We rent complete injection moulding cells to moulders, and each press of 200 to 500 t needs a five-axis Cartesian robot that reaches in from above and takes out the parts.
The units change presses often, are set up by mixed crews and get hard use; we need 150 a year.

1. Carry 10 kg, gripper included, with its centre of gravity up to 100 mm ahead of the tool face, on the tool's axis.
2. Travel 2,500 mm from press to put-down, 700 mm for demoulding and 1,400 mm vertically. Tilt the part 180° and roll it 270°, stopping at any angle.
3. Reach 2, 2 and 3 m/s, 300°/s and 400°/s. Run a cycle over all strokes every 10 s, round the clock.
4. Return to a taught point within 0.2 mm.
5. Bolt onto our press riser: two rows of four M12 bolts, rows 100 mm apart, pitch 150 mm. The put-down side hangs free, for conveyors.
6. Stay within 3.8 m overall length and 2.2 m above the riser, where our crane passes.
7. The lowest metre must enter a mould opened 220 mm, gripper not counted.
8. Weigh at most 360 kg and travel as one lift, controls included.
9. Tool flange ISO 9409-1-50-4-M6; press signals EUROMAP 67; 400 V three-phase, 4 kVA; air at 6 bar; eight vacuum and eight pressure circuits at the gripper, each switched alone.
10. Stop to category 1, at rest within 0.5 s. Nothing may sink without power, and a full-speed overrun must be caught.
11. Yield when the press's ejector pushes the part against the gripper.
12. Work at 35 °C in plastic dust, with guides greased no more than twice a year and play reset with hand tools.

The maker should be an automation builder with its own machining, sheet metal, assembly and electrical shops, and suppliers for castings, profiles, plastics, drives and circuit boards.

## Design

**What the strokes and the 10 kg ask**

The moving masses, summed from the pieces, are about 41 kg for the arm with wrist and valves, 26 kg for the demould carriage, and 57 kg for the traverse carriage with its cantilever. With payload, the lift moves 51 kg, the demould axis 77 kg and the traverse 134 kg. I limit acceleration to 15, 8 and 5 m/s² respectively.

Full strokes then take 0.67 s for the lift, 0.60 s for demoulding and 1.65 s for the traverse. Four lifts, two demould moves and two traverses add up to 7.2 s, which leaves 2.8 s of the cycle for gripping and settling.

The hardest moment is a lift starting at full reach, when the arm stands 1,040 mm ahead of the beam's middle.

**One straight arm under the crane**

A two-stage telescopic arm would stand about 700 mm lower, but needs a second set of guides, whose play adds up at the gripper. A single profile of 1,925 mm reaches 1.97 m above the riser at the top of its travel. That fits under 2.2 m, so I take the simpler arm.

The cantilever is 100 x 220 mm. The arm runs on its left flank, only 26 mm from the middle of the 400 mm traverse plate, so its weight hardly rocks the carriage along the beam.

The tool face and the arm's rear stop lie 196 mm apart, within the 220 mm mould opening. A valve box low on the arm would make that 241 mm, so the box starts 1.4 m above the wrist's lowest point.

**A beam that hangs free**

The beam is an extruded box of 6063-T6, 2,970 mm long and 200 x 197 mm. A steel tube of equal stiffness would weigh about the same, with walls near a third as thick. Those could not hold the M10 track screws, which here go 20 mm into solid corners.

The riser's last bolts leave 2,370 mm overhanging. With a section of about 60 million mm⁴, the loaded carriage at the far end bends the beam by 1,315 N x 2,135³ / (3 x 70,000 x 60,000,000) = 1.0 mm. Twist and the beam's own weight add to this. A taught point absorbs steady sag, but not swinging after a fast stop.

**Rollers that a spanner can adjust**

Ball rails are more compact, but they dislike plastic dust and their play can't be reset on site. I use sealed cam followers on flat C45 tracks, twelve per axis: eight on the faces and four on the edges. Eccentric studs set the play. Six sprung grease sticks wipe the tracks.

At the hardest moment one traverse follower bears an estimated 4.7 kN, against its 28 kN rating. Whether its C45 track must be hardened has to be worked out. Traverse tracks are 55 x 20 mm; the others are 30 x 12 mm.

**Racks for three long strokes**

A 32 mm ball screw with 40 mm lead would need 3,000 rpm for 2 m/s, and over 2.7 m it would whirl near 600 rpm. A belt's stretch grows with the stroke. Module 2 racks avoid both.

- Traverse: 2.39 N·m x 7 x 0.96 / 0.030 m = 535 N rated, 1,606 N peak. Acceleration needs 134 x 5 = 670 N.
- Demould: the same motor at 5:1 on a 50 mm pinion gives 459 N rated and 1,377 N peak, against 77 x 8 = 616 N. The low ratio helps the ejector push the axis back.
- Lift: 4.77 N·m x 4 x 0.96 / 0.025 m = 733 N rated, 2,198 N peak. Holding takes 500 N and the hardest start 51 x 24.8 = 1,265 N.

Rotor inertia comes on top. At top speed the motors turn at 4,460, 3,820 and 4,580 rpm, under their 6,000 rpm limit.

The long rack's end screws are 2,576 mm apart, and rack and beam are drilled in separate jigs. Its M5 screws therefore get 6.5 mm holes, and a machined shoulder sets the rack's line.

**Two servo axes in a slim wrist**

Air cylinders would turn the part only between end positions. Instead, two 283 W frameless motors lie across the housing, one above the other. Toothed belts lead to the tilt axis; a mitre pair carries the roll drive on through the knuckle.

The payload acts 185 mm from the tilt axis: 10 x 9.81 x 0.185 = 18 N·m at rest and 46 N·m at the lift's hardest start. The knuckle's own weight brings that to about 48 N·m. The 100:1 strain-wave reducer is rated for 28 N·m, with 57 N·m peak. The roll reducer, 80:1, is rated for 14 N·m, enough at rest for 10 kg held 140 mm off the axis.

**Catching an overrun**

Each end of each linear stroke has an elastomer buffer for 330 J, after 5 mm of free way. Full-speed energies are about 280 J on traverse, 165 J on demould and 255 J on lift, rotors included. Motors still pushing add 1,606 x 0.022 = 35 J on traverse and, with the weight, 2,698 x 0.022 = 59 J on lift. That leaves 5%, so the masses must be confirmed. Dowels take the stops' shear.

All five motors have spring-applied brakes. The lift's must hold 500 x 0.025 / 4 = 3.1 N·m and is rated for 9 N·m.

**Making 150 a year**

That volume uses about 450 m of beam profile, which justifies an extrusion die. Seats for tracks and racks are extruded with 0.4 mm of stock, then machined with their shoulders in one set-up. The beam is longer than our mills take, so its seats are ground; those of cantilever and arm are milled.

Carriage plates and roller bars are milled from 6061-T6. Boxes, trays and the brackets for sensors and chain are laser-cut and bent. The large covers are thermoformed ABS, which asks for 3° of draft and round corners. The wrist covers have sunk screw bosses that forming can't give, so they are printed in PA12.

Servos, gearboxes, reducers, followers, drag chains and valves are bought. So are the stators and rotors of the wrist's motors; their cases and shafts are made here.

**Cabinet, cables and hoses**

The cabinet bolts to the beam's press end, so the controls travel with the robot. Three drag chains follow the linear axes. Sixteen tubes run from the valve box down a duct to an air block above the wrist, each with its own passage.

A filtered 60 m³/h fan cools the cabinet. The braking resistor hangs outside, because its 200 W or so would warm the drives.

**Assembly and service**

Tracks, rack and stops go on the beam first. The cantilever is lowered on, and two roller bars close around the tracks from the sides. The demould carriage runs on from the nose, the arm drops between its rollers, and the bench-built wrist is screwed below. Cabinet, chains and leads follow.

The eccentrics' nuts stay within reach of a spanner or a socket; at the front of the traverse carriage a guard comes off first. Four screws free each wrist cover for access to its belt.

**Check against the brief**

1. Payload: met; 48 N·m against 57 N·m peak at the tilt. During such a start the 9 N·m left can swing the load at no more than 9 / (10 x 0.185²) = 26 rad/s².
2. Strokes and angles: met, with 5 mm spare at each linear end and servos for 180° and 270°.
3. Speeds: the linear axes reach them within their motors' 6,000 rpm, but each ramp ends above the rated 3,000 rpm, where the torque is to be tested. Tilt and roll are to be tested: their motors must turn at 5,000 and 5,330 rpm. A 200 W winding is rated for 200 W / 0.5 N·m = 400 rad/s, or 3,820 rpm, which gives only 229 and 287°/s. Both motors therefore have windings for 0.5 N·m at 5,400 rpm, or 283 W. At about 80% efficiency each draws 283 / (48 x 0.8) = 7.4 A, too much for a 5 A drive, so the wrist drives are rated for 10 A. The cycle's moves take 7.2 s; motor heat is to be tested.
4. Return within 0.2 mm: to be tested, first at the beam's free end. Follower play of 0.02 mm, as drawn, would swing the lowered tool 0.02 x 1,987 / 78 = 0.5 mm each way, so the eccentrics must remove it.
5. Riser: met; eight M12 threads in a 16 mm floor, rows 100 mm apart, pitch 150 mm. Frequent refitting calls for steel inserts, which aren't in the model yet.
6. Space: met; 3.40 of 3.8 m long and 1.97 of 2.2 m high.
7. Mould opening: met; 196 of 220 mm.
8. Mass: met at about 321 kg, to be weighed. This exceeds my 280 kg budget by 41 kg. Travel as one lift: missed, since the robot can't yet be slung safely. It must get load-rated lifting points above its centre of gravity; their places have to be worked out, and they use up some of the 39 kg left.
9. Interfaces and circuits: met, with a EUROMAP 67 socket and 16 switched modules; the tool flange has the standard's rim, recess, threads and pin position. A plate of 76 mm would leave more metal round its screws, but is 13 mm wider than the standard's 63 mm. At 63 mm, 1.25 mm is left outside the screws' counterbores, so the four slots reach only 58 mm across and the rim's chamfer is 0.3 mm. Motors and 24 V supply total 3.81 kW at rated output; the draw with losses is to be tested. At 80% efficiency that is 4.8 kW, over the 4 kVA, so the controller must limit the drives' joint power.
10. Stopping: 2 / 5 = 0.4 s on the slowest axis, which leaves 0.1 s for the safety relay and the controller to react; to be tested. Brakes and buffers are sized for their loads; both to be tested. A full-speed lift overrun stops at 3² / (2 x 0.022) = 205 m/s² on average, which puts 10 x 205 x 0.185 = 380 N·m on the tilt reducer, far over its 57 N·m. The arm is caught, but the wrist may be damaged. Staying within 57 N·m on the way down would allow only 57 / 48 x 24.8 - 9.8 = 19.6 m/s², and so take dampers with 3² / (2 x 19.6) = 0.23 m of stroke, all the height that is left. The buyer must still be asked whether a wrist may be lost this way; if not, those dampers must go in. Until then the buffers stay, and the manual must order that after such an overrun the gripper is propped, the wrist checked and its tilt reducer replaced.
11. Yielding to the ejector: to be tested; the force it takes has to be worked out, and the drive's torque limited during ejection.
12. Heat, dust and grease life: to be tested, after the cabinet's losses are worked out. Play is reset with hand tools: met, by spanner and socket. The racks lie open and are greased by hand at each service.

Two more points remain open. Play and backlash depend on careful setting of many eccentrics, for which the crews need written steps. The dowel holes of the beam's stops are drilled separately, and I expect some to need fitting by hand; before release they need a position tolerance, as the traverse plate's have.

I haven't yet put the lifting points and the riser threads' steel inserts into the model that follows. They must be in before its release.

design.py (build123d, millimetres) builds the pieces and their assembly, and ends with product, the parts list, where each made piece names the folder of its shop programs. Its other words: bodies: what moves as one, the first standing still; joins: how the copies of a body hold; joints: a tree, each at 0 in the pose drawn; stops: copies that meet at the end of a range; couples: gears, screws, belts and cables; cables: drawn only; order: each copy with the way it comes from, and how far; show: about six seconds of the product at work; stands: false if it is held, hung or bolted down; mounted: what a wall, door or bench holds; slings: cloth or cord fast to two bodies; yearly: how many are made in a year; spec: the ratings, loads, sizes and flows of such a product; drives: what moves each axis; tools: tool points with their payload; tolerances: datums, sizes and fits that matter, by piece. Part 1 of 4:

FILE: design.py
"""Five-axis top-entry Cartesian robot that unloads injection moulding machines: traverse, demould, lift, tilt and roll."""

import math
from functools import cache
from types import SimpleNamespace

from build123d import *


# ---------------------------------------------------------------- sizes

X_STROKE, Y_STROKE, Z_STROKE = 2500, 700, 1400
Y_BACK, OVERTRAVEL = 50, 5  # the part of the Y stroke that lies behind the carriage as drawn, and the free way from a stroke's end to its buffer
TILT_RANGE, ROLL_RANGE = 180, 270
PAYLOAD = 10

# Traverse beam
BEAM_L, BEAM_W, BEAM_H, BEAM_TOP = 2970, 200, 197, 487  # up to the tracks' seats
BEAM_NECK, BEAM_STEP = 184, 67  # the upper part is narrower, down to a sloping step
BEAM_WALL, BEAM_DECK, BEAM_FLOOR, DECK_Z, CORNER_W, CORNER_H = 7, 12, 16, -2, 22, 32  # the corner blocks take the tracks' screws
BEAM_PORTS = [(y, z) for z in (-47, -175) for y in (-77, 77)]
FOOT_X, FOOT_Y = (-150, -300, -450, -600), 50  # M12 threads for the riser on the platen
CAP_H, CAP_W, CAP_DEPTH, CAP_SWEEP, CAP_DROP, CAP_RIM = 252, 216, 113, 100, 77, 1
X_TRAY_L, X_TRAY_W, X_TRAY_Z, X_CHAIN_Y, CHAIN_BRACKET_T = 1470, 176, 348, 318, 4

# X carriage and cantilever
PLATE_T = 20
SLIDE_L, SLIDE_GAP, X_DRIVE_X = 400, 35, -35
GUARD_H, GUARD_LIP, GUARD_OVER, GUARD_GAP = 151, 28, 63, 12
BOOM_W, BOOM_H, BOOM_FRONT, BOOM_BACK, BOOM_X = 100, 220, -1160, 215, -30
BOOM_WALL, BOOM_FLOOR, GROOVE_DEPTH, LIP_H, RIB_H, RIB_OUT, RIB_WALL, RACK_PAD = 6, 12, 26, 21, 80, 4, 12, 6
BOOM_PORTS = [(-11, -91), (-11, 91)]
NOSE_TIP, NOSE_SWEEP, NOSE_DEPTH, NOSE_TAIL, NOSE_LIP = 108, 98, 108, 487, 10
NOSE_CUT = (-15, 5)  # where its top and bottom walls end, and the radius there
NOSE_W = BOOM_H + 20
Y_TRAY_W, Y_TRAY_H, Y_TRAY_FRONT, Y_TRAY_X = 88, 25, -1100, -51

ARM_Y = -290
SADDLE_FRONT, SADDLE_STEP, SADDLE_BACK, SADDLE_LOW, SADDLE_TOP = -98, 143, 205, -105, 113
SADDLE_TAIL, SADDLE_EAR, SADDLE_FLAG = (-48, 40), (-148, 70), (0, 60, -150)  # the tail's edges in z; the ears' tip and inner edge; the sensor's flag from, to and down to
Y_DRIVE_Z, Z_DRIVE_X, Z_DRIVE_Z, Z_BAR_Z = -6, -2, 155, -30
TOWER_TOP, TOWER_FLANGE, TOWER_T = 370, 58, 3
STAY_L, STAY_Z, WINDOW_W, WINDOW_H = 100, 209, 78, 23

# Vertical arm
ARM_W, ARM_D, ARM_L = 70, 100, 1925
ARM_WALLS, ARM_RIB = (4, 12, 5), (26, 12)  # left, front and rear, right; height and thickness of the rib that carries the rack
ARM_CAP_SCREWS = [(-5, -44), (-5, 44)]
BOX_W, BOX_H, BOX_DEPTH, BOX_BEVEL, BOX_Y, BOX_Z = 204, 420, 82, 26, -21, 1318
DUCT_W, DUCT_H, DUCT_FOOT = 46, 28, 86
OUTLET_H, OUTLET_LEFT, OUTLET_RIGHT, OUTLET_SHORT = 158, -67, 64, 55
ADAPTER_W, ADAPTER_D, ADAPTER_T, SPIGOT_H = 126, 108, 12, 30
SPIGOT_PLAY, SPIGOT_BOLTS = 0.2, 14  # all four screws draw the spigot against the rear wall, so that its play lies at the front

# Wrist, from the point where its two axes cross
WRIST_W, WRIST_R, WRIST_FRONT, WRIST_H = 84, 48, -62, 262
WRIST_KNEE = (52, 92)  # the front slopes between these heights
FORK_W, FORK_TOP, COVER_DEPTH, COVER_WALL = 48, 48, 23, 2.5
KNUCKLE_W, KNUCKLE_R, NECK_H, NECK_L = 47, 38, 60, 49
HEAD_D, TOOL_D, TOOL_BACK, TOOL_FACE, TOOL_CIRCLE, TOOL_RECESS = 86, 63, 75, 85, 50, 6
TILT_MOTOR_Z, ROLL_MOTOR_Z, MOTOR_FLOOR = 174, 96, 6
MOTOR_SQUARE, MOTOR_CASE_L, MOTOR_BOLTS, STATOR_D, SHIELD_T = 56, 36, 44, 50, 8
ROTOR_SEAT = (11, -33, -9)  # diameter, from, to
TILT_RATIO, ROLL_RATIO = 100, 80
BRAKE_D, LEAD_NOTCH = 48, (5, -27.5)  # the notch for the stator's lead: width, and where it ends
TILT_UNIT = SimpleNamespace(d=90, face=30, bolts=83, out_d=70, out=(22, 40.8), out_bolts=60, out_thread=4, out_count=4, bore=50, wave=(27, 35))  # size 20
ROLL_UNIT = SimpleNamespace(d=80, face=56, bolts=73, out_d=62, out=(56.5, TOOL_BACK), out_bolts=54, out_thread=3, out_count=8, bore=42, wave=(57, 63))  # size 17
CHEEK_OPENING = TILT_UNIT.out_d + 4
UNIT_T, SPIGOT_D, SHAFT_D, PULLEY_Z, SHAFT_END = 12, 30, 8, 49, 61
JOURNAL, BEARING_FIT, SPRING_GAP, WAVE_SQUEEZE = SHAFT_D + 0.009, 0.01, 0.5, 0.2  # m5 in a bearing and H7 round it, so that only the inner ring is tight; the room for a wave washer, and how far it is drawn into its seat
PIVOT_FLOAT = 0.5  # the tilt reducer's bearing locates the knuckle, so the pivot's bearing floats in its seat
GEAR_BEARINGS, TILT_BEARINGS = (21, 42), (38, 44)  # where each bearing 688 begins
CLIP_GROOVE = (7.6, GEAR_BEARINGS[1] + 5, GEAR_BEARINGS[1] + 5.9)  # diameter, from, to: for a circlip DIN 471
O_RING_GROOVES = [(27.6, z - 1, z + 1) for z in (19.5, 44)]  # in the pivot and in the head
PULLEY_TEETH, BELT_PITCH, MITRE_TEETH = 24, 3, 20

# Control cabinet and its cover
CABINET_W, CABINET_H, CABINET_DEPTH, CABINET_Z = 448, 576, 215, 578
PANEL_W, PANEL_H, PANEL_T = 430, 560, 6
HOOD_W, HOOD_H, HOOD_DEPTH, HOOD_CROWN, HOOD_CORNER, HOOD_EDGE, HOOD_RIM = 486, 612, 308, 900, 75, 14, 5
SCOOP_DEPTH, SCOOP_R = 140, 380
SHELL_WALL, DRAFT = 3, 3
SLEEVE_L = SHELL_WALL + 0.1  # takes a screw's load past the plastic

# Cam followers: for the faces of the X tracks, for the faces of the others, and for every edge
X_ROLLER = SimpleNamespace(d=47, ring=24, flange=27, stud=20, pitch=1.5, length=40.5, grip=30, nut=(30, 10), key=10)
FACE_ROLLER = SimpleNamespace(d=22, ring=12, flange=15, stud=10, pitch=1.25, length=23, grip=15, nut=(16, 5), key=4)
EDGE_ROLLER = SimpleNamespace(d=32, ring=14, flange=21, stud=12, pitch=1.5, length=25, grip=17, nut=(18, 6), key=6)
X_COLLAR = (24, 18)  # the eccentric bush on a large follower's stud

# Tracks and roller bars. Along a bar runs x, away from the track's edge y, toward the carriage z
BIG = SimpleNamespace(t=20, w=55, hole=38, screw=10, pitch=120, roller=X_ROLLER)
SMALL = SimpleNamespace(t=12, w=30, hole=21, screw=6, pitch=80, roller=FACE_ROLLER)
X_BAR = SimpleNamespace(track=BIG, low=-54, high=58, pair=140, body=160, root=6.2, edge=184, tongue=-1, screws=(-183, -75, 75, 183), pins=100, grease=0)
Y_BAR = SimpleNamespace(track=SMALL, low=-28, high=30, pair=112, body=142, root=3.2, edge=160, tongue=1, screws=(-64, 0, 64), pins=46)
FRONT_BAR = SimpleNamespace(track=SMALL, low=-34, high=34, pair=78, body=100, root=6.2, edge=125, tongue=-1, screws=(-52, 0, 52), pins=28, grease=45)
REAR_BAR = SimpleNamespace(**vars(FRONT_BAR) | {"low": -73, "tongue": 1})  # deeper, to carry the lift's buffers
ROLLER_PLAY, BAR_GAP, BAR_T, PRONG = 0.02, 1, 30, 34
X_TRACK_L, Y_TRACK_L, Z_TRACK_L = 2930, 1120, 1765
X_TRACK_Y, Y_TRACK_Z, Z_TRACK_Y = 120, 75, 65  # half the distance between the running edges
SLIDE_W, X_BAR_DROP = 2 * (X_TRACK_Y + BAR_GAP), 0.5  # the X bars seat on their plate's edges, and their tops stay clear of the cantilever
SHOULDER_W, SHOULDER_H, RELIEF_R, SEAT_STOCK = 5, 4, 1.2, 0.4  # tracks and racks lie against shoulders; seat and shoulder are extruded with stock, and machined in one set-up

# End stops but for the one at the beam's far end. A buffer takes 330 J in 22 of its length, with some 30 kN.
# At full speed and load X brings 280 J, Y 165 J and Z 255 J, rotors included.
BUFFER_D, BUFFER_L, BUFFER_STUD, BUFFER_ROOM = 54, 47, 16, 72
STOP_L, STOP_W, STOP_H, STOP_GRIP, X_STOP_W, X_STOP_H = 60, 54, 68, 18, 64, 95
X_BUFFER_Y, X_BUFFER_DROP, BUFFER_BLOCK_L, BUFFER_LIP, Y_BUFFER_Z = -8, 15, 50, 15, -13
Z_BUFFER = (19, REAR_BAR.low + BUFFER_D / 2)

# Reference sensors look across the travel at a flag that passes them
SENSOR_L, SENSOR_THREAD, SENSOR_PITCH, SENSOR_GAP, SENSOR_H, SENSOR_BRACKET_T = 40, 32, 1, 2, 30, 3
SENSOR_OUT = (18, 18, 14)  # from the bracket's back to the sensor's face
ZONE_FROM, ZONE_L, ZONE_Y = -1250, 1480, -58  # the cam that tells where the arm is clear of the press

# Linear drives
MODULE, BACKLASH = 2, 0.1
TOOTH = math.pi * MODULE
RACK_W, RACK_BACK, RACK_HOLE = 20, 18, 12
X_RACK_CLEAR = 6.5  # wide holes for the long rack's M5 screws, so that all of them go in; the beam's shoulder sets its line
X_TEETH, YZ_TEETH = 30, 25
X_RATIO, Y_RATIO, Z_RATIO = 7, 5, 4
X_RACK, Y_RACK, Z_RACK = (420, 409, 22), (126, 15, 7), (234, 227, 13)  # teeth, teeth before the pinion, screws
PINION_FROM, TEETH_FROM, PINION_TO, PINION_HUB, PINION_BORE, KEY_W = 4, 26, 45, 34, 20, 6
DRIVE_SQUARE, DRIVE_SPIGOT, DRIVE_BOLTS, DRIVE_FLANGE, GEARBOX_L, MOTOR_PLATE_T = 80, 70, 90, 8, 84, 10
SERVO_L, BRAKE_SERVO_L = 150, 190

# Drag chains: width, height, bend radius, link pitch, fixed run, moving run
X_CHAIN = SimpleNamespace(w=100, h=50, r=125, pitch=56, fixed=100, moving=1275, flange=False)
Y_CHAIN = SimpleNamespace(w=80, h=35, r=110, pitch=46, fixed=792, moving=537, flange=False)
Z_CHAIN = SimpleNamespace(w=72, h=35, r=100, pitch=46, fixed=1015, moving=165, flange=True)
LINK_WALL, CHAIN_END = 1.5, 40
LANES = {"X": -40, "sensor": -30, "tilt": -22, "roll": -12, "signals": -2, "air": 9, "Y": 22, "Z": 36, "zone": 45}  # side by side in the X chain
LEAD_D = {"X": 12, "sensor": 4, "tilt": 8, "roll": 8, "signals": 8, "air": 10, "Y": 12, "Z": 12, "zone": 4}

PRESS_FIT, SLIP_FIT, GLUE_GAP = -0.02, 0.02, 0.05  # on the bore: for the fast end of a dowel, for its free end, and for a stator
DOWEL_POSITION = 0.04  # the zone in which a reamed dowel hole's axis lies
PITCH = {3: 0.5, 4: 0.7, 5: 0.8, 6: 1, 8: 1.25, 10: 1.5, 12: 1.75, 16: 1.5, 20: 1.5}
CLEAR = {3: 3.4, 4: 4.5, 5: 5.5, 6: 6.6, 8: 9, 10: 11}
COUNTERBORE = {3: 6.5, 4: 8, 5: 10, 6: 11, 8: 15, 10: 18}
COUNTERSINK = {4: 9}
CLINCH = {4: (5.4, 7.9), 5: (6.4, 8.7)}  # shank, body

# ---------------------------------------------------------------- skeleton

X, Y, Z = Vector(1, 0, 0), Vector(0, 1, 0), Vector(0, 0, 1)


def at(x=0, y=0, z=0, up=Z, across=None):
    """A place whose z axis is up and whose x axis is across."""
    return Plane((x, y, z), (Y if abs(up.X) > 0.5 else X) if across is None else across, up).location


def on(frames, places):
    return [f * p for f in (frames if isinstance(frames, list) else [frames]) for p in places]


def local(frame, places):
    return on(frame.inverse(), places)


def raised(places, height):
    return [p * Pos(0, 0, height) for p in places]


def flipped(places):
    return [p * Rot(180, 0, 0) for p in places]


def row(count, span):
    return [span * (k / (count - 1) - 0.5) for k in range(count)]


def bolt_circle(d, count, start=0, z=0):
    return [Rot(0, 0, start + 360 * k / count) * Pos(d / 2, 0, z) for k in range(count)]


def corners(x, y, z=0):
    return [Pos(i * x / 2, j * y / 2, z) for j in (-1, 1) for i in (-1, 1)]


BEAM = Pos(0, BEAM_W / 2, BEAM_TOP)  # between the tracks' seats, at the cabinet
SLIDE_RISE = BIG.t / 2 + X_BAR.high
SLIDE = BEAM * Pos(-SLIDE_GAP - SLIDE_L / 2, 0, SLIDE_RISE)  # middle of the X plate's top
BOOM = Pos(BOOM_X, 0, BEAM_TOP + SLIDE_RISE + BOOM_H / 2)  # cantilever's right face, over the beam's front
Y_REACH = BOOM_W + SMALL.t / 2 + Y_BAR.high
SADDLE = BOOM * Pos(-Y_REACH, ARM_Y, 0)  # Y plate's right face, abreast of the arm
Z_TRACK_X = -PLATE_T - FRONT_BAR.high
ARM_FOOT = WRIST_R + WRIST_H + ADAPTER_T
ARM = SADDLE * Pos(Z_TRACK_X - SMALL.t / 2 - ARM_W / 2, 0, ARM_FOOT - SADDLE.position.Z)  # middle of the profile's lower end
WRIST_MID = (WRIST_FRONT + WRIST_R) / 2
WRIST = ARM * Pos(0, -WRIST_MID, -ADAPTER_T - WRIST_H)
LEFT, RIGHT, FRONT = (WRIST * at(up=-X, across=-Y), WRIST * at(up=X, across=-Y), WRIST * at(up=-Y, across=X))
CABINET = at(0, CABINET_W / 2, CABINET_Z, X)
PANEL = CABINET * Pos(0, 0, 2 + PANEL_T)
CAP_PLACE = BEAM * at(-BEAM_L, 0, -CAP_DROP, -X, -Y)
NOSE = BOOM * at(SHELL_WALL - NOSE_DEPTH, BOOM_FRONT - 7, 0, X, Z)
TOWER = SADDLE * Pos(0, SADDLE_STEP, 0)
BOX = ARM * at(-ARM_W / 2, BOX_Y, BOX_Z, -X, -Y)

# ---------------------------------------------------------------- layout
# A pattern of holes lies in the joint face, with z toward the screw's head.

X_BARS = on(SLIDE, [at(0, s * X_TRACK_Y, -X_BAR.high, Z, s * X) for s in (-1, 1)])
Y_BARS = on(SADDLE, [at(Y_BAR.high, 0, s * Y_TRACK_Z, -X, s * Y) for s in (-1, 1)])
Z_BARS = on(SADDLE, [at(Z_TRACK_X, s * Z_TRACK_Y, Z_BAR_Z, X, -s * Z) for s in (-1, 1)])
X_TRACKS = on(Pos(-BEAM_L / 2 - SLIDE.position.X, 0, 0), X_BARS)
Y_TRACKS = on(Pos(0, BOOM_FRONT + Y_TRACK_L / 2 - ARM_Y, 0), Y_BARS)
Z_TRACKS = on(Pos(0, 0, ARM_FOOT + ARM_L - Z_TRACK_L / 2 - Z_BARS[0].position.Z), Z_BARS)


def track_holes(g, length):
    return [Pos(x, -g.hole, -g.t / 2) for x in row(round(length / g.pitch), length - 60)]


def face_seats(bar):
    """Shoulders of two followers against the track's outer face, and of two against its inner face."""
    reach = (bar.track.t + bar.track.roller.d) / 2 + ROLLER_PLAY
    return [at(s * bar.pair, BAR_GAP, side * reach, -Y) for side in (1, -1) for s in (-1, 1)]


def edge_seats(bar):
    return [at(s * bar.edge, EDGE_ROLLER.d / 2 + ROLLER_PLAY, bar.tongue * (EDGE_ROLLER.ring / 2 + 1), -bar.tongue * Z) for s in (-1, 1)]


def grease_seat(bar):
    return [at(bar.grease, BAR_GAP + BAR_T, 0, Y)]


def bar_joint(bar, xs):
    """An X bar is screwed to its plate's edge, the others to a plate's face."""
    return [at(x, BAR_GAP, bar.high - PLATE_T / 2, Y) if bar is X_BAR else Pos(x, BAR_GAP + BAR_T / 2, bar.high) for x in xs]


def bar_holes(bar):
    return bar_joint(bar, bar.screws)


def bar_pins(bar):
    return bar_joint(bar, (-bar.pins, bar.pins))


BARS = list(zip(X_BARS + Y_BARS + Z_BARS, (X_BAR, X_BAR, Y_BAR, Y_BAR, FRONT_BAR, REAR_BAR)))


def on_bars(pattern, first, last):
    return [p for place, bar in BARS[first:last] for p in on(place, pattern(bar))]


GUARD_HOLES = [at(x, BAR_GAP + BAR_T, z, Y) for x in (-105, 105) for z in (-25, 10)]

# Drives: z along the output shaft from the gearbox's face, x toward the rack
X_DRIVE = SLIDE * at(X_DRIVE_X, 0, 0, -Z, Y)
Y_DRIVE = SADDLE * at(-PLATE_T, SADDLE_STEP, Y_DRIVE_Z, X, Z)
Z_DRIVE = SADDLE * at(Z_DRIVE_X, TEETH_FROM + RACK_W / 2, Z_DRIVE_Z, -Y, -X)
DRIVES = [X_DRIVE, Y_DRIVE, Z_DRIVE]
SERVOS = raised(DRIVES, -GEARBOX_L - MOTOR_PLATE_T)
DRIVE_HOLES = flipped(bolt_circle(DRIVE_BOLTS, 4, 45))
MOTOR_PLATE_HOLES = flipped(bolt_circle(56, 4, 0, -GEARBOX_L))


def rack_place(drive, pinion_teeth, rack):
    return drive * at(pinion_teeth * MODULE / 2, -rack[1] * TOOTH, TEETH_FROM + RACK_W / 2, -X, Y)


def rack_holes(rack):
    return [at(rack[0] * TOOTH / 2 + x, -RACK_W / 2, -RACK_HOLE, Y) for x in row(rack[2], (rack[0] - 10) * TOOTH)]


RACKS = [rack_place(X_DRIVE, X_TEETH, X_RACK), rack_place(Y_DRIVE, YZ_TEETH, Y_RACK), rack_place(Z_DRIVE, YZ_TEETH, Z_RACK)]
Z_RACK_PAD = (RACKS[2].position - ARM.position).X - RACK_BACK
X_RACK_HOLES, Y_RACK_HOLES, Z_RACK_HOLES = (on(place, rack_holes(rack)) for place, rack in zip(RACKS, (X_RACK, Y_RACK, Z_RACK)))

# Stops, each from the foot of the face that is struck, with x into the block; and the buffers on the carriages
STOP_GAP = BUFFER_L + OVERTRAVEL
X_BUFFER_X = SLIDE_GAP + SLIDE_L / 2 - STOP_L - STOP_GAP
X_STOPS = on(BEAM, [at(x, X_BUFFER_Y, DECK_Z, Z, s * X) for x, s in ((-STOP_L, 1), (STOP_L - BEAM_L, -1))])
Y_STOPS = on(BOOM, [at(-BOOM_W - RIB_OUT, ARM_Y + Y_BACK + y, Y_BUFFER_Z, -X, s * Y) for y, s in ((SADDLE_BACK + STOP_GAP, 1), (SADDLE_FRONT - Y_STROKE - STOP_GAP, -1))])
Z_BAR_HEIGHT, Z_BAR_X = Z_BARS[1].position.Z - ARM_FOOT, (ARM_W + SMALL.t) / 2  # on the arm, when that is up
Z_STOPS = on(ARM, [at(Z_BAR_X + Z_BUFFER[1], ARM_D / 2, Z_BAR_HEIGHT + s * (REAR_BAR.body + STOP_GAP) + z, Y, s * Z) for z, s in ((0, -1), (Z_STROKE, 1))])
STOPS = X_STOPS + Y_STOPS + Z_STOPS
STOP_HOLES, STOP_PINS = on(Pos(STOP_L / 2, 0, 0), corners(36, 32)), [Pos(STOP_L / 2, s * 12, 0) for s in (-1, 1)]
BUFFER_BLOCKS = on(SLIDE, [at(s * X_BUFFER_X, X_BUFFER_Y, -PLATE_T, Z, s * X) for s in (1, -1)])
BUFFER_BLOCK_HOLES, X_BUFFER_SEAT = [at(-28, s * 17, 0, -Z) for s in (-1, 1)], at(0, 0, -X_BUFFER_DROP, X)
Y_BUFFER_SEATS = [at(-PLATE_T / 2, y, Y_BUFFER_Z, way) for y, way in ((SADDLE_BACK, Y), (SADDLE_FRONT, -Y))]
Z_BUFFER_SEATS = [at(s * REAR_BAR.body, *Z_BUFFER, s * X) for s in (1, -1)]
BUFFERS = on(BUFFER_BLOCKS, [X_BUFFER_SEAT]) + on(SADDLE, Y_BUFFER_SEATS) + on(Z_BARS[1], Z_BUFFER_SEATS)

# Sensors: X under its plate at the zone cam, Y under the cantilever at the Y plate's flag, Z on the arm at the rear bar's side
ZONE_CAM = BEAM * Pos(ZONE_FROM - ZONE_L / 2, ZONE_Y, DECK_Z)
ZONE_HOLES = [Pos(x, 14, 0) for x in row(5, ZONE_L - 60)]
SENSOR_BRACKETS = [
    SLIDE * at(35, ZONE_Y + 2 + SENSOR_GAP + SENSOR_OUT[0], -PLATE_T, -Z, Y),
    BOOM * at(SENSOR_GAP + SENSOR_OUT[1] - Y_REACH, ARM_Y + Y_BACK + SADDLE_FLAG[1] - 20, -BOOM_H / 2, -Z, X),
    ARM * at(Z_BAR_X + REAR_BAR.low - SENSOR_GAP - SENSOR_OUT[2], ARM_D / 2, Z_BAR_HEIGHT - REAR_BAR.body + 20, Y, X),
]
SENSOR_BRACKET_HOLES, SENSOR_SEAT = [Pos(24, s * 8, 0) for s in (-1, 1)], at(0, 0, SENSOR_H, -X)
SENSORS = [bracket * at(s * out, 0, SENSOR_H, s * X) for bracket, out, s in zip(SENSOR_BRACKETS, SENSOR_OUT, (-1, -1, 1))]
ZONE_PASS = SLIDE * Pos(35, 12, 0)  # the X sensor's lead comes up through the plate here

# Drag chains: x along the runs from the middle of the loop, z from the fixed run to the moving one
CHAINS = [
    Pos(-1575, X_CHAIN_Y, X_TRAY_Z + 2 + X_CHAIN.h / 2 + X_CHAIN.r),
    BOOM * at(Y_TRAY_X, -732, BOOM_H / 2 + 2 + Y_CHAIN.h / 2 + Y_CHAIN.r, Z, Y),
    at(BOX.position.X - 42, TOWER.position.Y - Z_CHAIN.h / 2 - Z_CHAIN.r, BOX.position.Z + BOX_H / 2 + Z_CHAIN.moving, -Y, -Z),
]


def chain_holes(c):
    """Two holes at the fixed end, two at the moving end."""
    fixed = [Pos(c.fixed + CHAIN_END / 2, s * 12, -c.r - c.h / 2) for s in (-1, 1)]
    if c.flange:
        return fixed + [at(c.moving, 0, c.r + s * (c.h / 2 + 9), -X) for s in (-1, 1)]
    return fixed + [at(c.moving + CHAIN_END / 2, s * 20, c.r + c.h / 2, -Z) for s in (-1, 1)]


X_CHAIN_HOLES, Y_CHAIN_HOLES, Z_CHAIN_HOLES = (on(place, chain_holes(c)) for place, c in zip(CHAINS, (X_CHAIN, Y_CHAIN, Z_CHAIN)))

# Beam and cabinet
X_TRAYS = [Pos(x, BEAM_W, X_TRAY_Z) for x in (-10 - X_TRAY_L / 2, 10 - BEAM_L + X_TRAY_L / 2)]
X_TRAY_HOLES = [at(x, 0, 52, Y) for x in row(4, X_TRAY_L - 150)]
CABINET_HOLES = on(BEAM, [at(0, y, z, X) for y, z in BEAM_PORTS])
FAR_PORTS = on(BEAM, [at(-BEAM_L, y, z, -X) for y, z in BEAM_PORTS[:2]])
DOOR = CABINET * at(0, 0, CABINET_DEPTH, -Z)
DOOR_HOLES = on(CABINET, [at(s * (CABINET_W / 2 - 2), y, CABINET_DEPTH - 14, s * X) for s in (-1, 1) for y in (-200, 200)])
MOUNT_HOLES = on(CABINET, [at(x, s * CABINET_H / 2, 60, s * Y, s * X) for s in (-1, 1) for x in (-150, 150)])
MOUNT_TOP = Pos(0, 0, (HOOD_H - CABINET_H) / 2 - 60 * math.tan(math.radians(DRAFT)) - SHELL_WALL) * Rot(-DRAFT, 0, 0)
HOOD_HOLES = on(MOUNT_HOLES, [MOUNT_TOP])
ENTRY, ENTRY_W, ENTRY_H = CABINET * Pos(X_CHAIN_Y - CABINET_W / 2, -202, 0), 108, 36  # cable entry from the tray
SWITCH_LEAD = (30, 11)  # the pressure switch's hole in it
REAR = [CABINET * at(CABINET_W / 2, y, 55, X, Y) for y in (-118, 22, -62, -192)]  # main switch, press socket, pendant socket, mains gland
SWITCH_HOLES, PRESS_SOCKET_HOLES = on(REAR[0], corners(36, 36)), on(REAR[1], corners(92, 42))
VENT_D, VENTS = 116, [(96, -114), (80, 208)]  # in the wall that the cover leaves open: the fan draws in low, behind the X carriage's way, and the warm air leaves high
FAN, FILTERS = PANEL * Pos(*VENTS[0]), [CABINET * at(x, y, 0, -Z) for x, y in VENTS]
FAN_HOLES, FILTER_HOLES = corners(105, 105), corners(VENT_D, VENT_D)
AMPLIFIERS = [PANEL * Pos(x, 172, 0) for x in (-183, -121, -59, 154, 184, -2)]  # X, Y, Z, tilt, roll, controller
WRIST_SUPPLY = PANEL * at(-115, -85, 0, Z, Y)
AMPLIFIER_HOLES = [Pos(0, s * 91, 0) for s in (-1, 1)]
CABINET_RAIL = PANEL * Pos(-25, 10, 0)
RAIL_L = 350
RAIL_HOLES = [Pos(s * (RAIL_L / 2 - 10), 0, 0) for s in (-1, 1)]
RESISTOR, RESISTOR_PASS, RESISTOR_PASS_D = CABINET * at(182, 180, 0, -Z), CABINET * Pos(182, 42, 0), 12  # it hangs outside, in free air
RESISTOR_FEET, RESISTOR_H = 60, 220  # from the wall to its hot body, and to its far side
RESISTOR_HOLES = [Pos(0, s * 90, 0) for s in (-1, 1)]
RELAY_BOARD_W, RELAY_BOARD_H, POST_H = 200, 100, 10
RELAY_BOARD = PANEL * Pos(-105, -202, POST_H)
RELAY_PLUGS = {"releases": (-50, 42), "signals": (55, 42), "outputs": (-60, -42), "inputs": (60, -42), "arm": (91, -10), "zone": (91, 18)}
RELAY_BOARD_HOLES = corners(RELAY_BOARD_W - 10, RELAY_BOARD_H - 10) + [Pos(0, s * (RELAY_BOARD_H / 2 - 5), 0) for s in (-1, 1)]
EARTHS = on(PANEL, [Pos(x, y) for x, y in ((175, -240), (175, -50), (40, -250), (80, -250), (60, 120))])  # a screw each for mains, 24 V supply, cabinet, door and drives
BONDS = [CABINET * at(40, 2 - CABINET_H / 2, 45, Y), DOOR * Pos(0, 250, 2)]
AIR_UNIT_X = 195  # its outlet leaves the filter's screw open
AIR_UNIT = CABINET * at(AIR_UNIT_X, -50, 0, -Z)
AIR_UNIT_HOLES = [Pos(s * 14, -62, 0) for s in (-1, 1)]
OUTSIDE_HOLES = on(AIR_UNIT, AIR_UNIT_HOLES) + on(RESISTOR, RESISTOR_HOLES) + on(FILTERS, FILTER_HOLES)

# X carriage and cantilever
BOOM_HOLES = on(BOOM, [at(x, y, -BOOM_H / 2, -Z) for x in (-26, -58) for y in (32, 146, 176)])
BOOM_PINS = on(BOOM, [at(-42, y, -BOOM_H / 2, -Z) for y in (44, 161)])
BOOM_CAPS = on(BOOM, [Pos(0, BOOM_FRONT - 3, 0), Pos(0, BOOM_BACK, 0)])
BOOM_CAP_HOLES = on(BOOM, [at(x, y, z, s * Y) for y, s in ((BOOM_FRONT, -1), (BOOM_BACK, 1)) for x, z in BOOM_PORTS])
NOSE_HOLES = on(NOSE, [Pos(x, y, NOSE_DEPTH - SHELL_WALL) for y in (-45, 30 - NOSE_TAIL) for x in (-80, 80)])
Y_TRAY = BOOM * Pos(Y_TRAY_X, 0, BOOM_H / 2)
Y_TRAY_HOLES = on(Y_TRAY, [Pos(0, y, 0) for y in (-1050, -650, -250, 170)])
CHAIN_BRACKET = SLIDE * Pos(-55, 0, 0)
CHAIN_BRACKET_HOLES = on(CHAIN_BRACKET, [Pos(s * 25, 78, 0) for s in (-1, 1)])
GUARD = SLIDE * at(0, -SLIDE_W / 2 - BAR_T - GUARD_GAP - 2, -2 - GUARD_H / 2, Y, X)

# Y carriage
Z_BRACKET_HOLES = on(SADDLE, [at(0, y, SADDLE_TOP - 9.5, -X) for y in (44, 66, 88)])
TOWER_HOLES = on(TOWER, [at(-PLATE_T / 2, 0, z, Y) for z in (85, 101)])
STAYS = on(TOWER, [at(Z_DRIVE_X + s * 28, -STAY_L, STAY_Z, Y) for s in (-1, 1)])
WINDOW = TOWER * at(85, 0, 347.5, Y)
Y_GREASE = on(SADDLE, [at(-PLATE_T, SADDLE_EAR[0] + 13, s * (Y_TRACK_Z + 7), -X) for s in (-1, 1)])  # the backs of the Y bars lie out of reach, so these sticks sit in the plate
Y_GREASE_L = PLATE_T + Y_BAR.high - SMALL.t / 2 - BAR_GAP

# Arm
ARM_CAP_HOLES = on(ARM, [Pos(x, y, ARM_L) for x, y in ARM_CAP_SCREWS])
ADAPTER_HOLES = on(ARM, corners(36, 44, -ADAPTER_T))
SPIGOT_HOLES = on(ARM * at(0, ARM_D / 2 - ARM_WALLS[1], SPIGOT_H / 2, Y), corners(SPIGOT_BOLTS, SPIGOT_BOLTS))
OUTLET_HOLES = on(ARM, [at(x, -ARM_D / 2, OUTLET_H - 20, -Y) for x in (-16, 16)])
GRIPPER_SOCKET = ARM * at(14, -ARM_D / 2, 46, -Y)
AIR_BLOCK, AIR_BLOCK_W, AIR_BLOCK_T = ARM * at(-ARM_W / 2, 0, 62, -X, -Y), 90, 30
AIR_BLOCK_HOLES = [Pos(s * 24, -17, 0) for s in (-1, 1)]
AIR_PORTS, AIR_ROWS = row(8, 73.5), ((12, 21), (-2, 9))  # eight vacuum passages and eight for pressure, each row with its outlets' y and its inlets' z
AIR_OUTLETS = [Pos(x, y, AIR_BLOCK_T) for y, _ in AIR_ROWS for x in AIR_PORTS]
AIR_INLETS = [at(x, 24, z, Y) for _, z in AIR_ROWS for x in AIR_PORTS]
DUCT_L = BOX_Z - BOX_H / 2 - OUTLET_H
DUCT = ARM * at(-ARM_W / 2, 0, OUTLET_H + DUCT_L / 2, -X, -Y)
DUCT_HOLES = on(DUCT, [Pos(s * 34, y, 0) for s in (-1, 1) for y in row(3, DUCT_L - 60)])
BOX_HOLES = on(BOX, [Pos(BOX_Y + s * 26, y, 0) for s in (-1, 1) for y in (-192, 192)])
BOX_PASS, PASS_D = BOX * Pos(-42, 160, 0), 25  # the wrist's leads enter the profile here
BOX_RAIL = BOX * Pos(-10, 0, 2) * Rot(0, 0, 90)
VACUUM_STACK, VALVE_STACK = BOX_RAIL * Pos(72, 0, 0), BOX_RAIL * Pos(-79, 0, 0)
RAIL_CLAMPS = on(BOX_RAIL, [Pos(x, 0, 0) for x in (-156, -2, 146)])  # below, between and above the stacks
LID_HOLES = on(BOX, [at(s * BOX_W / 2, y, z, s * X) for s, z in ((1, BOX_DEPTH - 12), (-1, 16)) for y in (-192, 192)])
STRIP_L, STRIP_W = 250, 64
STRIP = BOX * at(BOX_W / 2 - POST_H, -25, 44, -X, Y)
STRIP_SOCKETS, STRIP_GRIPPER, STRIP_HEADER = [13 * k - 114 for k in range(16)], 68, 107
STRIP_HOLES = corners(STRIP_L - 80, STRIP_W - 9) + corners(56, STRIP_W - 9)[2:]

# Wrist
WRIST_MOTORS = [WRIST * at(s * (WRIST_W / 2 - MOTOR_FLOOR), 0, z, s * X, -Y) for s, z in ((-1, TILT_MOTOR_Z), (1, ROLL_MOTOR_Z))]
MOTOR_HOLES = corners(MOTOR_BOLTS, MOTOR_BOLTS)
SHIELD_HOLES = flipped(raised(MOTOR_HOLES, -MOTOR_CASE_L))
BRAKE_HOLES = flipped(bolt_circle(33, 3, 60, -MOTOR_CASE_L - SHIELD_T))
CHEEK_HOLES = bolt_circle(TILT_UNIT.bolts, 6, 0, TILT_UNIT.face)
KNUCKLE_HOLES = bolt_circle(TILT_UNIT.out_bolts, TILT_UNIT.out_count, 180 / TILT_UNIT.out_count, KNUCKLE_W / 2)
HEAD_HOLES = corners(32, 40, NECK_L)
ROLL_UNIT_HOLES = bolt_circle(ROLL_UNIT.bolts, 6, 0, ROLL_UNIT.face)
TOOL_HOLES = bolt_circle(ROLL_UNIT.out_bolts, ROLL_UNIT.out_count, 180 / ROLL_UNIT.out_count, TOOL_BACK)
TOOL_PIN, SLOT_DEPTH, TOOL_GRIP = Pos(0, -TOOL_CIRCLE / 2, TOOL_BACK), 2, 6
COVER_SCREWS = [(WRIST_MID, WRIST_H - 7), (WRIST_FRONT + 6, 135), (WRIST_R - 6, 135), (-41, 40)]
COVER_HOLES = on(WRIST, [at(s * WRIST_W / 2, y, z, s * X) for s in (-1, 1) for y, z in COVER_SCREWS])
WRIST_PLUG = WRIST * at(MOTOR_FLOOR - WRIST_W / 2, WRIST_MID, 228, X)
WRIST_PLUG_HOLES = [Pos(s * 26, 0, 0) for s in (-1, 1)]
PULLEYS = [*raised(WRIST_MOTORS, PULLEY_Z - WRIST_W / 2 + MOTOR_FLOOR), *raised([LEFT, RIGHT], PULLEY_Z)]
GEAR_SHAFTS = [RIGHT, FRONT * Rot(0, 0, 180 / MITRE_TEETH)]

# ---------------------------------------------------------------- features

CUT = Mode.SUBTRACT


def block(x0, x1, y0, y1, z0, z1, mode=Mode.ADD):
    with Locations(((x0 + x1) / 2, (y0 + y1) / 2, (z0 + z1) / 2)):
        Box(abs(x1 - x0), abs(y1 - y0), abs(z1 - z0), mode=mode)


def disc(d, z0, z1, mode=Mode.ADD):
    with Locations((0, 0, (z0 + z1) / 2)):
        Cylinder(d / 2, abs(z1 - z0), mode=mode)


def outline(points, plane=Plane.XY):
    """A sketch through corners (u, v), or (u, v, radius) where they are rounded."""
    turn = sum(a[0] * b[1] - b[0] * a[1] for a, b in zip(points, points[1:] + points[:1]))
    with BuildSketch() as sketch:
        Polygon(*[p[:2] for p in (points if turn > 0 else points[::-1])], align=None)
        for u, v, radius in (p for p in points if len(p) > 2):
            fillet(sketch.vertices().sort_by_distance((u, v, 0))[0], radius)
    return plane * sketch.sketch


def mirrored(points):
    """The other half of an outline that is symmetric about u = 0."""
    return [(-p[0], *p[1:]) for p in points[::-1]]


def rectangle(u0, u1, v0, v1, radius=0, plane=Plane.XY):
    return outline([(u, v, radius) if radius else (u, v) for u, v in ((u0, v0), (u1, v0), (u1, v1), (u0, v1))], plane)


def prism(sketch, axis, start, end, mode=Mode.ADD):
    extrude(Pos(axis * start) * sketch, end - start, dir=axis, mode=mode)


def turned(points, mode=Mode.ADD):
    """A body of revolution about z through corners (diameter, z)."""
    revolve(outline([(p[0] / 2, *p[1:]) for p in points], Plane.XZ), Axis.Z, mode=mode)


def bent(points, t, plane):
    """The section of a bent sheet, with an inside radius of one thickness. The points follow one skin; the metal lies to their left."""
    ways = [(Vector(b) - Vector(a)).normalized() for a, b in zip(points, points[1:])]
    skin, other = [], []
    for k, p in enumerate(points):
        before, after = ways[max(k - 1, 0)], ways[min(k, len(ways) - 1)]
        turn = before.cross(after).Z
        q = Vector(p) + Z.cross(before + after) * t / (1 + before.dot(after))
        skin.append((*p, 2 * t if turn > 0 else t) if turn else p)
        other.append((q.X, q.Y, t if turn > 0 else 2 * t) if turn else (q.X, q.Y))
    return outline(skin + other[::-1], plane)


def pan(w, h, t, left, right, low, high):
    """A sheet w by h on z = 0 with a wall bent up on each side whose height isn't 0."""
    for size, span, (a, b), (c, d), plane, axis in ((w, h, (left, right), (low, high), Plane.XZ, Y), (h, w, (low, high), (left, right), Plane.YZ, X)):
        points = [(-size / 2, a)] * bool(a) + [(-size / 2, 0), (size / 2, 0)] + [(size / 2, b)] * bool(b)
        prism(bent(points, t, plane), axis, -span / 2 + 2 * t * bool(c), span / 2 - 2 * t * bool(d))


def drilled(places, d, z0, z1):
    with Locations(*places):
        disc(d, z0, z1, CUT)


def blind(places, d, depth, core=None, deeper=0):
    """A hole into the joint face that ends in the drill's point."""
    core = core or d
    with BuildPart() as hole:
        turned([(0, 0), (d, 0), (d, -depth), *([(core, -depth)] if core < d else []), *([(core, -depth - deeper)] if deeper else []), (0, -depth - deeper - 0.18 * core)])
    with Locations(*places):
        add(hole.part, mode=CUT)


def tapped(places, d, depth):
    blind(places, d, depth, d - PITCH[d], 3 * PITCH[d])


def dowel_holes(places, d, depth):
    blind(places, d + PRESS_FIT, depth, d - 0.2, 1.5)


def counterbored(places, d, grip, top):
    drilled(places, CLEAR[d], 0, top)
    drilled(places, COUNTERBORE[d], grip, top)


def countersunk(places, d, top):
    with Locations(*raised(places, top)):
        CounterSinkHole(CLEAR[d] / 2, COUNTERSINK[d] / 2, top, 90)


def lead_in(part, *rims, size=0.3):
    """Chamfers the circular edges about z that are given as (diameter, z)."""
    edges = [e for e in part.edges().filter_by(GeomType.CIRCLE) for d, z in rims if abs(2 * e.radius - d) < 0.06 and (e.arc_center - Vector(0, 0, z)).length < 0.01]
    chamfer(edges, size)


def mouth(places, d, size=0.5):
    """A lead-in where a bore of that diameter opens into the face."""
    with Locations(*raised(places, -size / 2)):
        Cone(d / 2, d / 2 + size, size, mode=CUT)


def screw_port(u, v, d, facing):
    """An extruded boss with a channel of the thread's core size, open toward the angle."""
    core = d - PITCH[d]
    with Locations(Pos(u, v) * Rot(0, 0, facing)):
        Circle(core / 2 + 0.6 * d)
        Circle(core / 2, mode=CUT)
        Polygon((0, 0), (1.1 * d, -0.6 * d), (1.1 * d, 0.6 * d), align=None, mode=CUT)


def groove(d, z0, z1):
    turned([(d, z0), (d + 5, z0), (d + 5, z1), (d, z1)], CUT)


def flat(z0, z1, d=SHAFT_D):
    block(d / 2 - 0.5, d, -d, d, z0, z1, CUT)


def d_bore(z0, z1, d=SHAFT_D):
    """A bore with a flat, for a shaft with one."""
    with BuildSketch() as bore:
        Circle(d / 2 + 0.02)
        with Locations((d - 0.48, 0)):
            Rectangle(d, 2 * d, mode=CUT)
    prism(bore.sketch, Z, z0, z1, CUT)


def hexagon(across):
    with BuildSketch() as sketch:
        RegularPolygon(across / 2, 6, major_radius=False)
    return sketch.sketch


def slot(w, h):
    with BuildSketch() as sketch:
        SlotOverall(w, h) if w > h else Circle(h / 2)
    return sketch.sketch


def hull(profile, width, edge, inset=0):
    """The body of a thermoformed cover: a profile in y and z between two drafted flanks, with rounded edges. With an inset, the room inside it."""
    lean, half = math.tan(math.radians(DRAFT)), width / 2 - inset
    with BuildSketch() as side:
        add(profile)
        if inset:
            offset(amount=-inset)
    with BuildPart() as body:
        prism(Plane.YZ * side.sketch, X, -width, width)
        prism(outline([(-half - 40 * lean, -40), (half + 40 * lean, -40), (half - 400 * lean, 400), (400 * lean - half, 400)], Plane.XZ), Y, -1000, 1000, Mode.INTERSECT)
        flanks = [f for f in body.faces().filter_by(GeomType.PLANE) if abs(f.normal_at().X) > 0.9]
        fillet([e for f in flanks for e in f.edges() if e.bounding_box().max.Z > 0], edge - inset)
    return body.part


def drafted(v, z):
    """A point of a cover's profile on the drafted wall that stands at v where z is 0."""
    return v - math.copysign(z * math.tan(math.radians(DRAFT)), v), z


def involute(module, teeth, radius, backlash):
    """Half the angle that a tooth of 20 degrees fills at that radius."""
    pitch, roll = module * teeth / 2, lambda a: math.tan(a) - a
    base = pitch * math.cos(math.radians(20))
    return (math.pi * module / 2 - backlash) / (2 * pitch) + roll(math.radians(20)) - roll(math.acos(min(base / radius, 1)))


# ---------------------------------------------------------------- beam


@cache
def beam_section(stock=0):
    """A box with a web at the step and four screw ports. On top are a seat with a shoulder for each track, and a pad with one for the rack."""
    low, high, wall, step = BEAM_W / 2, BEAM_NECK / 2, BEAM_WALL, -BEAM_STEP
    slope, back, under = step - (low - high), X_TRACK_Y - BIG.w, DECK_Z - BEAM_DECK
    rack, pad = X_TEETH * MODULE / 2 + RACK_BACK, SLIDE_RISE - TEETH_FROM - RACK_W
    right = [(low, -BEAM_H, 6), (low, slope, 3), (high, step, 3), (high, stock), (back + stock, stock), (back + stock, SHOULDER_H), (back - SHOULDER_W, SHOULDER_H), (back - SHOULDER_W, DECK_Z)]
    middle = [(rack + SHOULDER_W, DECK_Z), (rack + SHOULDER_W, pad + SHOULDER_H), (rack - stock, pad + SHOULDER_H), (rack - stock, pad + stock), (rack - 15, pad + stock), (rack - 15, DECK_Z)]
    room = [(high - wall, slope + 4, 2), (high - wall, -CORNER_H, 2), (high - CORNER_W, -CORNER_H, 2), (high - CORNER_W, under, 4)]
    with BuildSketch() as section:
        add(outline(right + middle + mirrored(right)))
        with Locations((back, 0), (-back, 0), (rack, pad)):
            Circle(RELIEF_R, mode=CUT)
        add(outline(room + mirrored(room)), mode=CUT)
        add(rectangle(wall - low, low - wall, BEAM_FLOOR - BEAM_H, slope - 2, 4), mode=CUT)
        for y, z in BEAM_PORTS:
            screw_port(y, z, 8, 90 if z < slope else 0 if y < 0 else 180)
    return section.sketch


def stop_seats(frame, stops, wall):
    drilled(local(frame, on(stops, STOP_HOLES)), 8, -wall, 0)
    drilled(local(frame, on(stops, STOP_PINS)), 8 + SLIP_FIT, -wall, 0)


@cache
def make_beam():
    with BuildPart() as part:
        prism(Plane.YZ * beam_section(), X, -BEAM_L, 0)
        tapped(local(BEAM, on(X_TRACKS, track_holes(BIG, X_TRACK_L))), BIG.screw, 22.5)
        tapped(local(BEAM, X_RACK_HOLES), 5, 12)
        stop_seats(BEAM, X_STOPS, BEAM_DECK)
        drilled(local(BEAM, on(ZONE_CAM, ZONE_HOLES)), 4, -BEAM_DECK, 0)
        drilled(local(BEAM, on(X_TRAYS, X_TRAY_HOLES)), 5, -BEAM_WALL, 0)
        drilled(local(BEAM, CABINET_HOLES + FAR_PORTS), 8, -26, 0)
        drilled([at(x, s * FOOT_Y, -BEAM_H, -Z) for x in FOOT_X for s in (-1, 1)], 12, -BEAM_FLOOR, 0)
    return part.part


def track(g, length):
    """A flat steel track; its running edge lies along x. Its screws have clearance, so that the shoulder alone sets its line."""
    with BuildPart() as part:
        block(-length / 2, length / 2, -g.w, 0, -g.t / 2, g.t / 2)
        drilled(track_holes(g, length), CLEAR[g.screw], 0, g.t)
    return part.part


@cache
def make_x_track():
    return track(BIG, X_TRACK_L)


@cache
def make_y_track():
    return track(SMALL, Y_TRACK_L)


@cache
def make_z_track():
    return track(SMALL, Z_TRACK_L)


def rack(size, clear=CLEAR[5]):
    """A rack from gap to gap, with its pitch line along x."""
    flank, root = math.tan(math.radians(20)), -1.25 * MODULE
    tooth = [(TOOTH / 2 + s * (TOOTH / 4 - z * flank), z) for s, z in ((-1, root), (-1, MODULE), (1, MODULE), (1, root))]
    length = size[0] * TOOTH
    with BuildPart() as part:
        prism(outline([(0, -RACK_BACK), (0, root), *((x + k * TOOTH, z) for k in range(size[0]) for x, z in tooth), (length, root), (length, -RACK_BACK)], Plane.XZ), Y, -RACK_W / 2, RACK_W / 2)
        drilled(rack_holes(size), clear, 0, RACK_W)
    return part.part


@cache
def make_x_rack():
    return rack(X_RACK, X_RACK_CLEAR)


@cache
def make_y_rack():
    return rack(Y_RACK)


@cache
def make_z_rack():
    return rack(Z_RACK)


def stop(width, height):
    """A block that a buffer strikes full on; two dowels take the shear, four screws the tipping."""
    with BuildPart() as part:
        prism(rectangle(0, STOP_L, -width / 2, width / 2, 3), Z, 0, height)
        counterbored(STOP_HOLES, 8, STOP_GRIP, height)
        dowel_holes(flipped(STOP_PINS), 8, 13)
    return part.part


@cache
def make_x_stop():
    return stop(X_STOP_W, X_STOP_H)


@cache
def make_stop_block():
    return stop(STOP_W, STOP_H)


@cache
def make_zone_cam():
    with BuildPart() as part:
        prism(bent([(0, 30), (0, 0), (22, 0)], 2, Plane.YZ), X, -ZONE_L / 2, ZONE_L / 2)
        drilled(ZONE_HOLES, CLEAR[4], 0, 2)
    return part.part


@cache
def make_sensor_bracket():
    t = SENSOR_BRACKET_T
    with BuildPart() as part:
        prism(bent([(0, SENSOR_H + 10), (0, 0), (32, 0)], t, Plane.XZ), Y, -16, 16)
        drilled(SENSOR_BRACKET_HOLES, CLEAR[4], 0, t)
        drilled([SENSOR_SEAT], 8.5, -t, 0)
    return part.part


@cache
def make_x_tray():
    with BuildPart() as part:
        prism(bent([(0, 62), (0, 0), (X_TRAY_W, 0), (X_TRAY_W, 40)], 2, Plane.YZ), X, -X_TRAY_L / 2, X_TRAY_L / 2)
        drilled(X_TRAY_HOLES, CLEAR[5], 0, 2)
        drilled(local(X_TRAYS[0], X_CHAIN_HOLES[:2]), CLINCH[5][0], -2, 0)
    return part.part


@cache
def cap_hull(inset=0):
    return hull(outline([drafted(-CAP_H / 2, -10), drafted(CAP_H / 2, -10), (*drafted(CAP_H / 2, CAP_DEPTH), 16), (*drafted(-CAP_H / 2, CAP_DEPTH), CAP_SWEEP)]), CAP_W, 12, inset)


@cache
def make_end_cap():
    with BuildPart() as part:
        add(cap_hull())
        add(cap_hull(SHELL_WALL), mode=CUT)
        split(bisect_by=Plane.XY.offset(CAP_RIM))
        drilled(local(CAP_PLACE, FAR_PORTS), 10.5, CAP_DEPTH - SHELL_WALL, CAP_DEPTH)
    return part.part

# ---------------------------------------------------------------- cabinet


@cache
def hood_hull(inset=0):
    with BuildSketch() as profile:
        add(outline([drafted(s * HOOD_H / 2, z) for s, z in ((-1, -10), (1, -10), (1, HOOD_DEPTH + 10), (-1, HOOD_DEPTH + 10))]))
        with Locations((0, HOOD_DEPTH - HOOD_CROWN)):
            Circle(HOOD_CROWN, mode=Mode.INTERSECT)
        fillet([v for v in profile.vertices() if v.Y > 0], HOOD_CORNER)
    return hull(profile.sketch, HOOD_W, HOOD_EDGE, inset)


@cache
def make_cabinet_cover():
    with BuildSketch() as scoop:
        with Locations((0, SCOOP_DEPTH - SCOOP_R)):
            Circle(SCOOP_R)
    with BuildPart() as part:
        add(hood_hull())
        add(hood_hull(SHELL_WALL), mode=CUT)
        split(bisect_by=Plane.XY.offset(HOOD_RIM))
        prism(Plane.YZ * scoop.sketch, X, -HOOD_W, HOOD_W, CUT)
        drilled(local(CABINET, HOOD_HOLES), CLEAR[5], -1, SHELL_WALL + 1)
    return part.part


def panel_openings(t):
    """What passes through both the cabinet's back and the mounting plate on it."""
    drilled(local(CABINET, CABINET_HOLES), CLEAR[8], 0, t)
    drilled([Pos(x, y) for x, y in VENTS], VENT_D, 0, t)
    drilled(local(CABINET, [RESISTOR_PASS]), RESISTOR_PASS_D, 0, t)
    prism(CABINET.inverse() * ENTRY * rectangle(-ENTRY_W / 2, ENTRY_W / 2, -ENTRY_H / 2, ENTRY_H / 2, 8), Z, 0, t, CUT)


@cache
def make_cabinet():
    with BuildPart() as part:
        pan(CABINET_W, CABINET_H, 2, *[CABINET_DEPTH] * 4)
        panel_openings(2)
        drilled(local(CABINET, DOOR_HOLES), CLEAR[4], 0, 2)
        drilled(local(CABINET, MOUNT_HOLES + BONDS[:1]), CLINCH[5][0], -2, 0)
        drilled(local(CABINET, OUTSIDE_HOLES), CLEAR[4], -2, 0)
        drilled(local(CABINET, SWITCH_HOLES + PRESS_SOCKET_HOLES), CLINCH[4][0], -2, 0)
        for place, d in zip(local(CABINET, REAR), (34, 0, 20.4, 20.4)):
            if d:
                drilled([place], d, -2, 0)
            else:
                with Locations(place):
                    block(-37, 37, -24, 24, -2, 0, CUT)  # bulkhead housing Han 32 A, EUROMAP 67
    return part.part


@cache
def make_cabinet_door():
    with BuildPart() as part:
        pan(CABINET_W - 4.4, CABINET_H - 4.4, 2, *[24] * 4)
        drilled(local(DOOR, DOOR_HOLES), CLINCH[4][0], -3, 0)
        drilled(local(DOOR, BONDS[1:]), CLINCH[5][0], -2, 0)
    return part.part


@cache
def make_mounting_plate():
    with BuildPart() as part:
        prism(rectangle(-PANEL_W / 2, PANEL_W / 2, -PANEL_H / 2, PANEL_H / 2, 5), Z, 2, 2 + PANEL_T)
        panel_openings(2 + PANEL_T)
        drilled(local(CABINET, on([*AMPLIFIERS, WRIST_SUPPLY], AMPLIFIER_HOLES) + on(CABINET_RAIL, RAIL_HOLES) + on(FAN, FAN_HOLES)), 4, -PANEL_T, 0)
        drilled(local(CABINET, OUTSIDE_HOLES), 4, -2 - PANEL_T, 0)
        drilled(local(CABINET, raised(on(RELAY_BOARD, RELAY_BOARD_HOLES), -POST_H)), 3, -PANEL_T, 0)
        drilled(local(CABINET, EARTHS), 5, -PANEL_T, 0)
    return part.part


def board(w, h, holes):
    with BuildPart() as part:
        block(-w / 2, w / 2, -h / 2, h / 2, 0, 1.6)
        drilled(holes, 3.2, 0, 1.6)
    return part.part


@cache
def make_relay_board():
    return board(RELAY_BOARD_W, RELAY_BOARD_H, RELAY_BOARD_HOLES)


@cache
def make_valve_strip():
    return board(STRIP_L, STRIP_W, STRIP_HOLES)


# ---------------------------------------------------------------- carriages and cantilever


def roller_bar(bar):
    """A bar beside a track, with a tongue of its whole thickness at each end for the edge follower. An X bar has a prong over the tongue, for its outer screws."""
    end, ledge = bar.edge + EDGE_ROLLER.d / 2, edge_seats(bar)[0].position.Z
    under, over = sorted((ledge, ledge + bar.tongue * EDGE_ROLLER.grip))
    top = [(bar.body, PRONG, bar.root), (end, PRONG), (end, bar.high - X_BAR_DROP)] if bar is X_BAR else [(bar.body, bar.high)]
    right = [(bar.body, bar.low), (bar.body, under, bar.root), (end, under), (end, over), (bar.body, over, bar.root), *top]
    prism(outline(right + mirrored(right), Plane.XZ), Y, BAR_GAP, BAR_GAP + BAR_T)
    drilled(face_seats(bar), bar.track.roller.stud, -BAR_T, 0)
    drilled(edge_seats(bar), EDGE_ROLLER.stud, -EDGE_ROLLER.grip, 0)


@cache
def make_x_roller_bar():
    with BuildPart() as part:
        roller_bar(X_BAR)
        drilled(face_seats(X_BAR)[2:], X_COLLAR[0], -BAR_T, 0)
        drilled(grease_seat(X_BAR), 16, -BAR_T, 0)
        drilled(bar_holes(X_BAR), CLEAR[10], 0, BAR_T)
        drilled(bar_pins(X_BAR), 10 + SLIP_FIT, 0, BAR_T)
        tapped(GUARD_HOLES, 5, 10)
    return part.part


def spanner_bays():
    """In a Y bar's back: a wide bay at each eccentric's nut, where a spanner swings with the carriage on its tracks, and a narrow one at each fixed nut."""
    return [rectangle(x - half, x + half, side * 5, side * 60, 7, Plane.XZ) for side, half in ((1, 22), (-1, 13)) for x in (-Y_BAR.pair, Y_BAR.pair)]


@cache
def make_roller_bar():
    with BuildPart() as part:
        roller_bar(Y_BAR)
        for bay in spanner_bays():
            prism(bay, Y, BAR_GAP + FACE_ROLLER.grip, BAR_GAP + BAR_T, CUT)
        tapped(bar_holes(Y_BAR), 8, 18)
        dowel_holes(bar_pins(Y_BAR), 8, 13)
    return part.part


def z_bar(bar):
    roller_bar(bar)
    drilled(face_seats(bar), 24, -BAR_T, -FACE_ROLLER.grip)  # room for a socket on each nut
    drilled(grease_seat(bar), 16, -BAR_T, 0)
    tapped(bar_holes(bar), 8, 18)
    dowel_holes(bar_pins(bar), 8, 13)


@cache
def make_front_z_bar():
    with BuildPart() as part:
        z_bar(FRONT_BAR)
    return part.part


@cache
def make_rear_z_bar():
    with BuildPart() as part:
        z_bar(REAR_BAR)
        tapped(Z_BUFFER_SEATS, 12, BUFFER_STUD + 3)
    return part.part


@cache
def make_buffer_block():
    """It hangs under the X plate, and its lip hands the buffer's thrust to the plate's edge."""
    low, high = -X_BUFFER_DROP - BUFFER_D / 2, BUFFER_D / 2 - X_BUFFER_DROP
    with BuildPart() as part:
        block(-BUFFER_BLOCK_L, 0, -BUFFER_D / 2, BUFFER_D / 2, low, 0)
        block(-BUFFER_LIP, 0, -BUFFER_D / 2, BUFFER_D / 2, 0, high)
        counterbored(BUFFER_BLOCK_HOLES, 8, 12, -low)
        tapped([X_BUFFER_SEAT], 12, BUFFER_STUD + 3)
    return part.part


def drive_seat(frame, drive):
    drilled(local(frame, [drive]), DRIVE_SPIGOT, 0, PLATE_T)
    mouth(local(frame, flipped([drive])), DRIVE_SPIGOT)
    drilled(local(frame, on(drive, DRIVE_HOLES)), 5, -PLATE_T, 0)


@cache
def make_x_plate():
    with BuildPart() as part:
        prism(rectangle(-SLIDE_L / 2, SLIDE_L / 2, -SLIDE_W / 2, SLIDE_W / 2, 3), Z, -PLATE_T, 0)
        for place in corners(2 * X_BAR.pair, SLIDE_W):  # room for the upper followers
            prism(place * rectangle(-28, 28, -28, 28, 9), Z, -PLATE_T, 0, CUT)
        for place in local(SLIDE, BUFFER_BLOCKS):  # and for the buffers and stops
            prism(place * rectangle(-BUFFER_LIP, SLIDE_L, -BUFFER_ROOM / 2, BUFFER_ROOM / 2, 8.5), Z, 0, PLATE_T, CUT)
        drive_seat(SLIDE, X_DRIVE)
        tapped(local(SLIDE, on_bars(bar_holes, 0, 2)), 10, 22.5)
        dowel_holes(local(SLIDE, on_bars(bar_pins, 0, 2)), 10, 16)
        drilled(local(SLIDE, on(BUFFER_BLOCKS, BUFFER_BLOCK_HOLES)), 8, -PLATE_T, 0)
        drilled(local(SLIDE, on(SENSOR_BRACKETS[0], SENSOR_BRACKET_HOLES)), 4, -PLATE_T, 0)
        drilled(local(SLIDE, [ZONE_PASS]), 16, -PLATE_T, 0)
        counterbored(local(SLIDE, BOOM_HOLES), 8, 11, PLATE_T)
        drilled(local(SLIDE, BOOM_PINS), 8 + SLIP_FIT, 0, PLATE_T)
        drilled(local(SLIDE, CHAIN_BRACKET_HOLES), 6, -PLATE_T, 0)
    return part.part
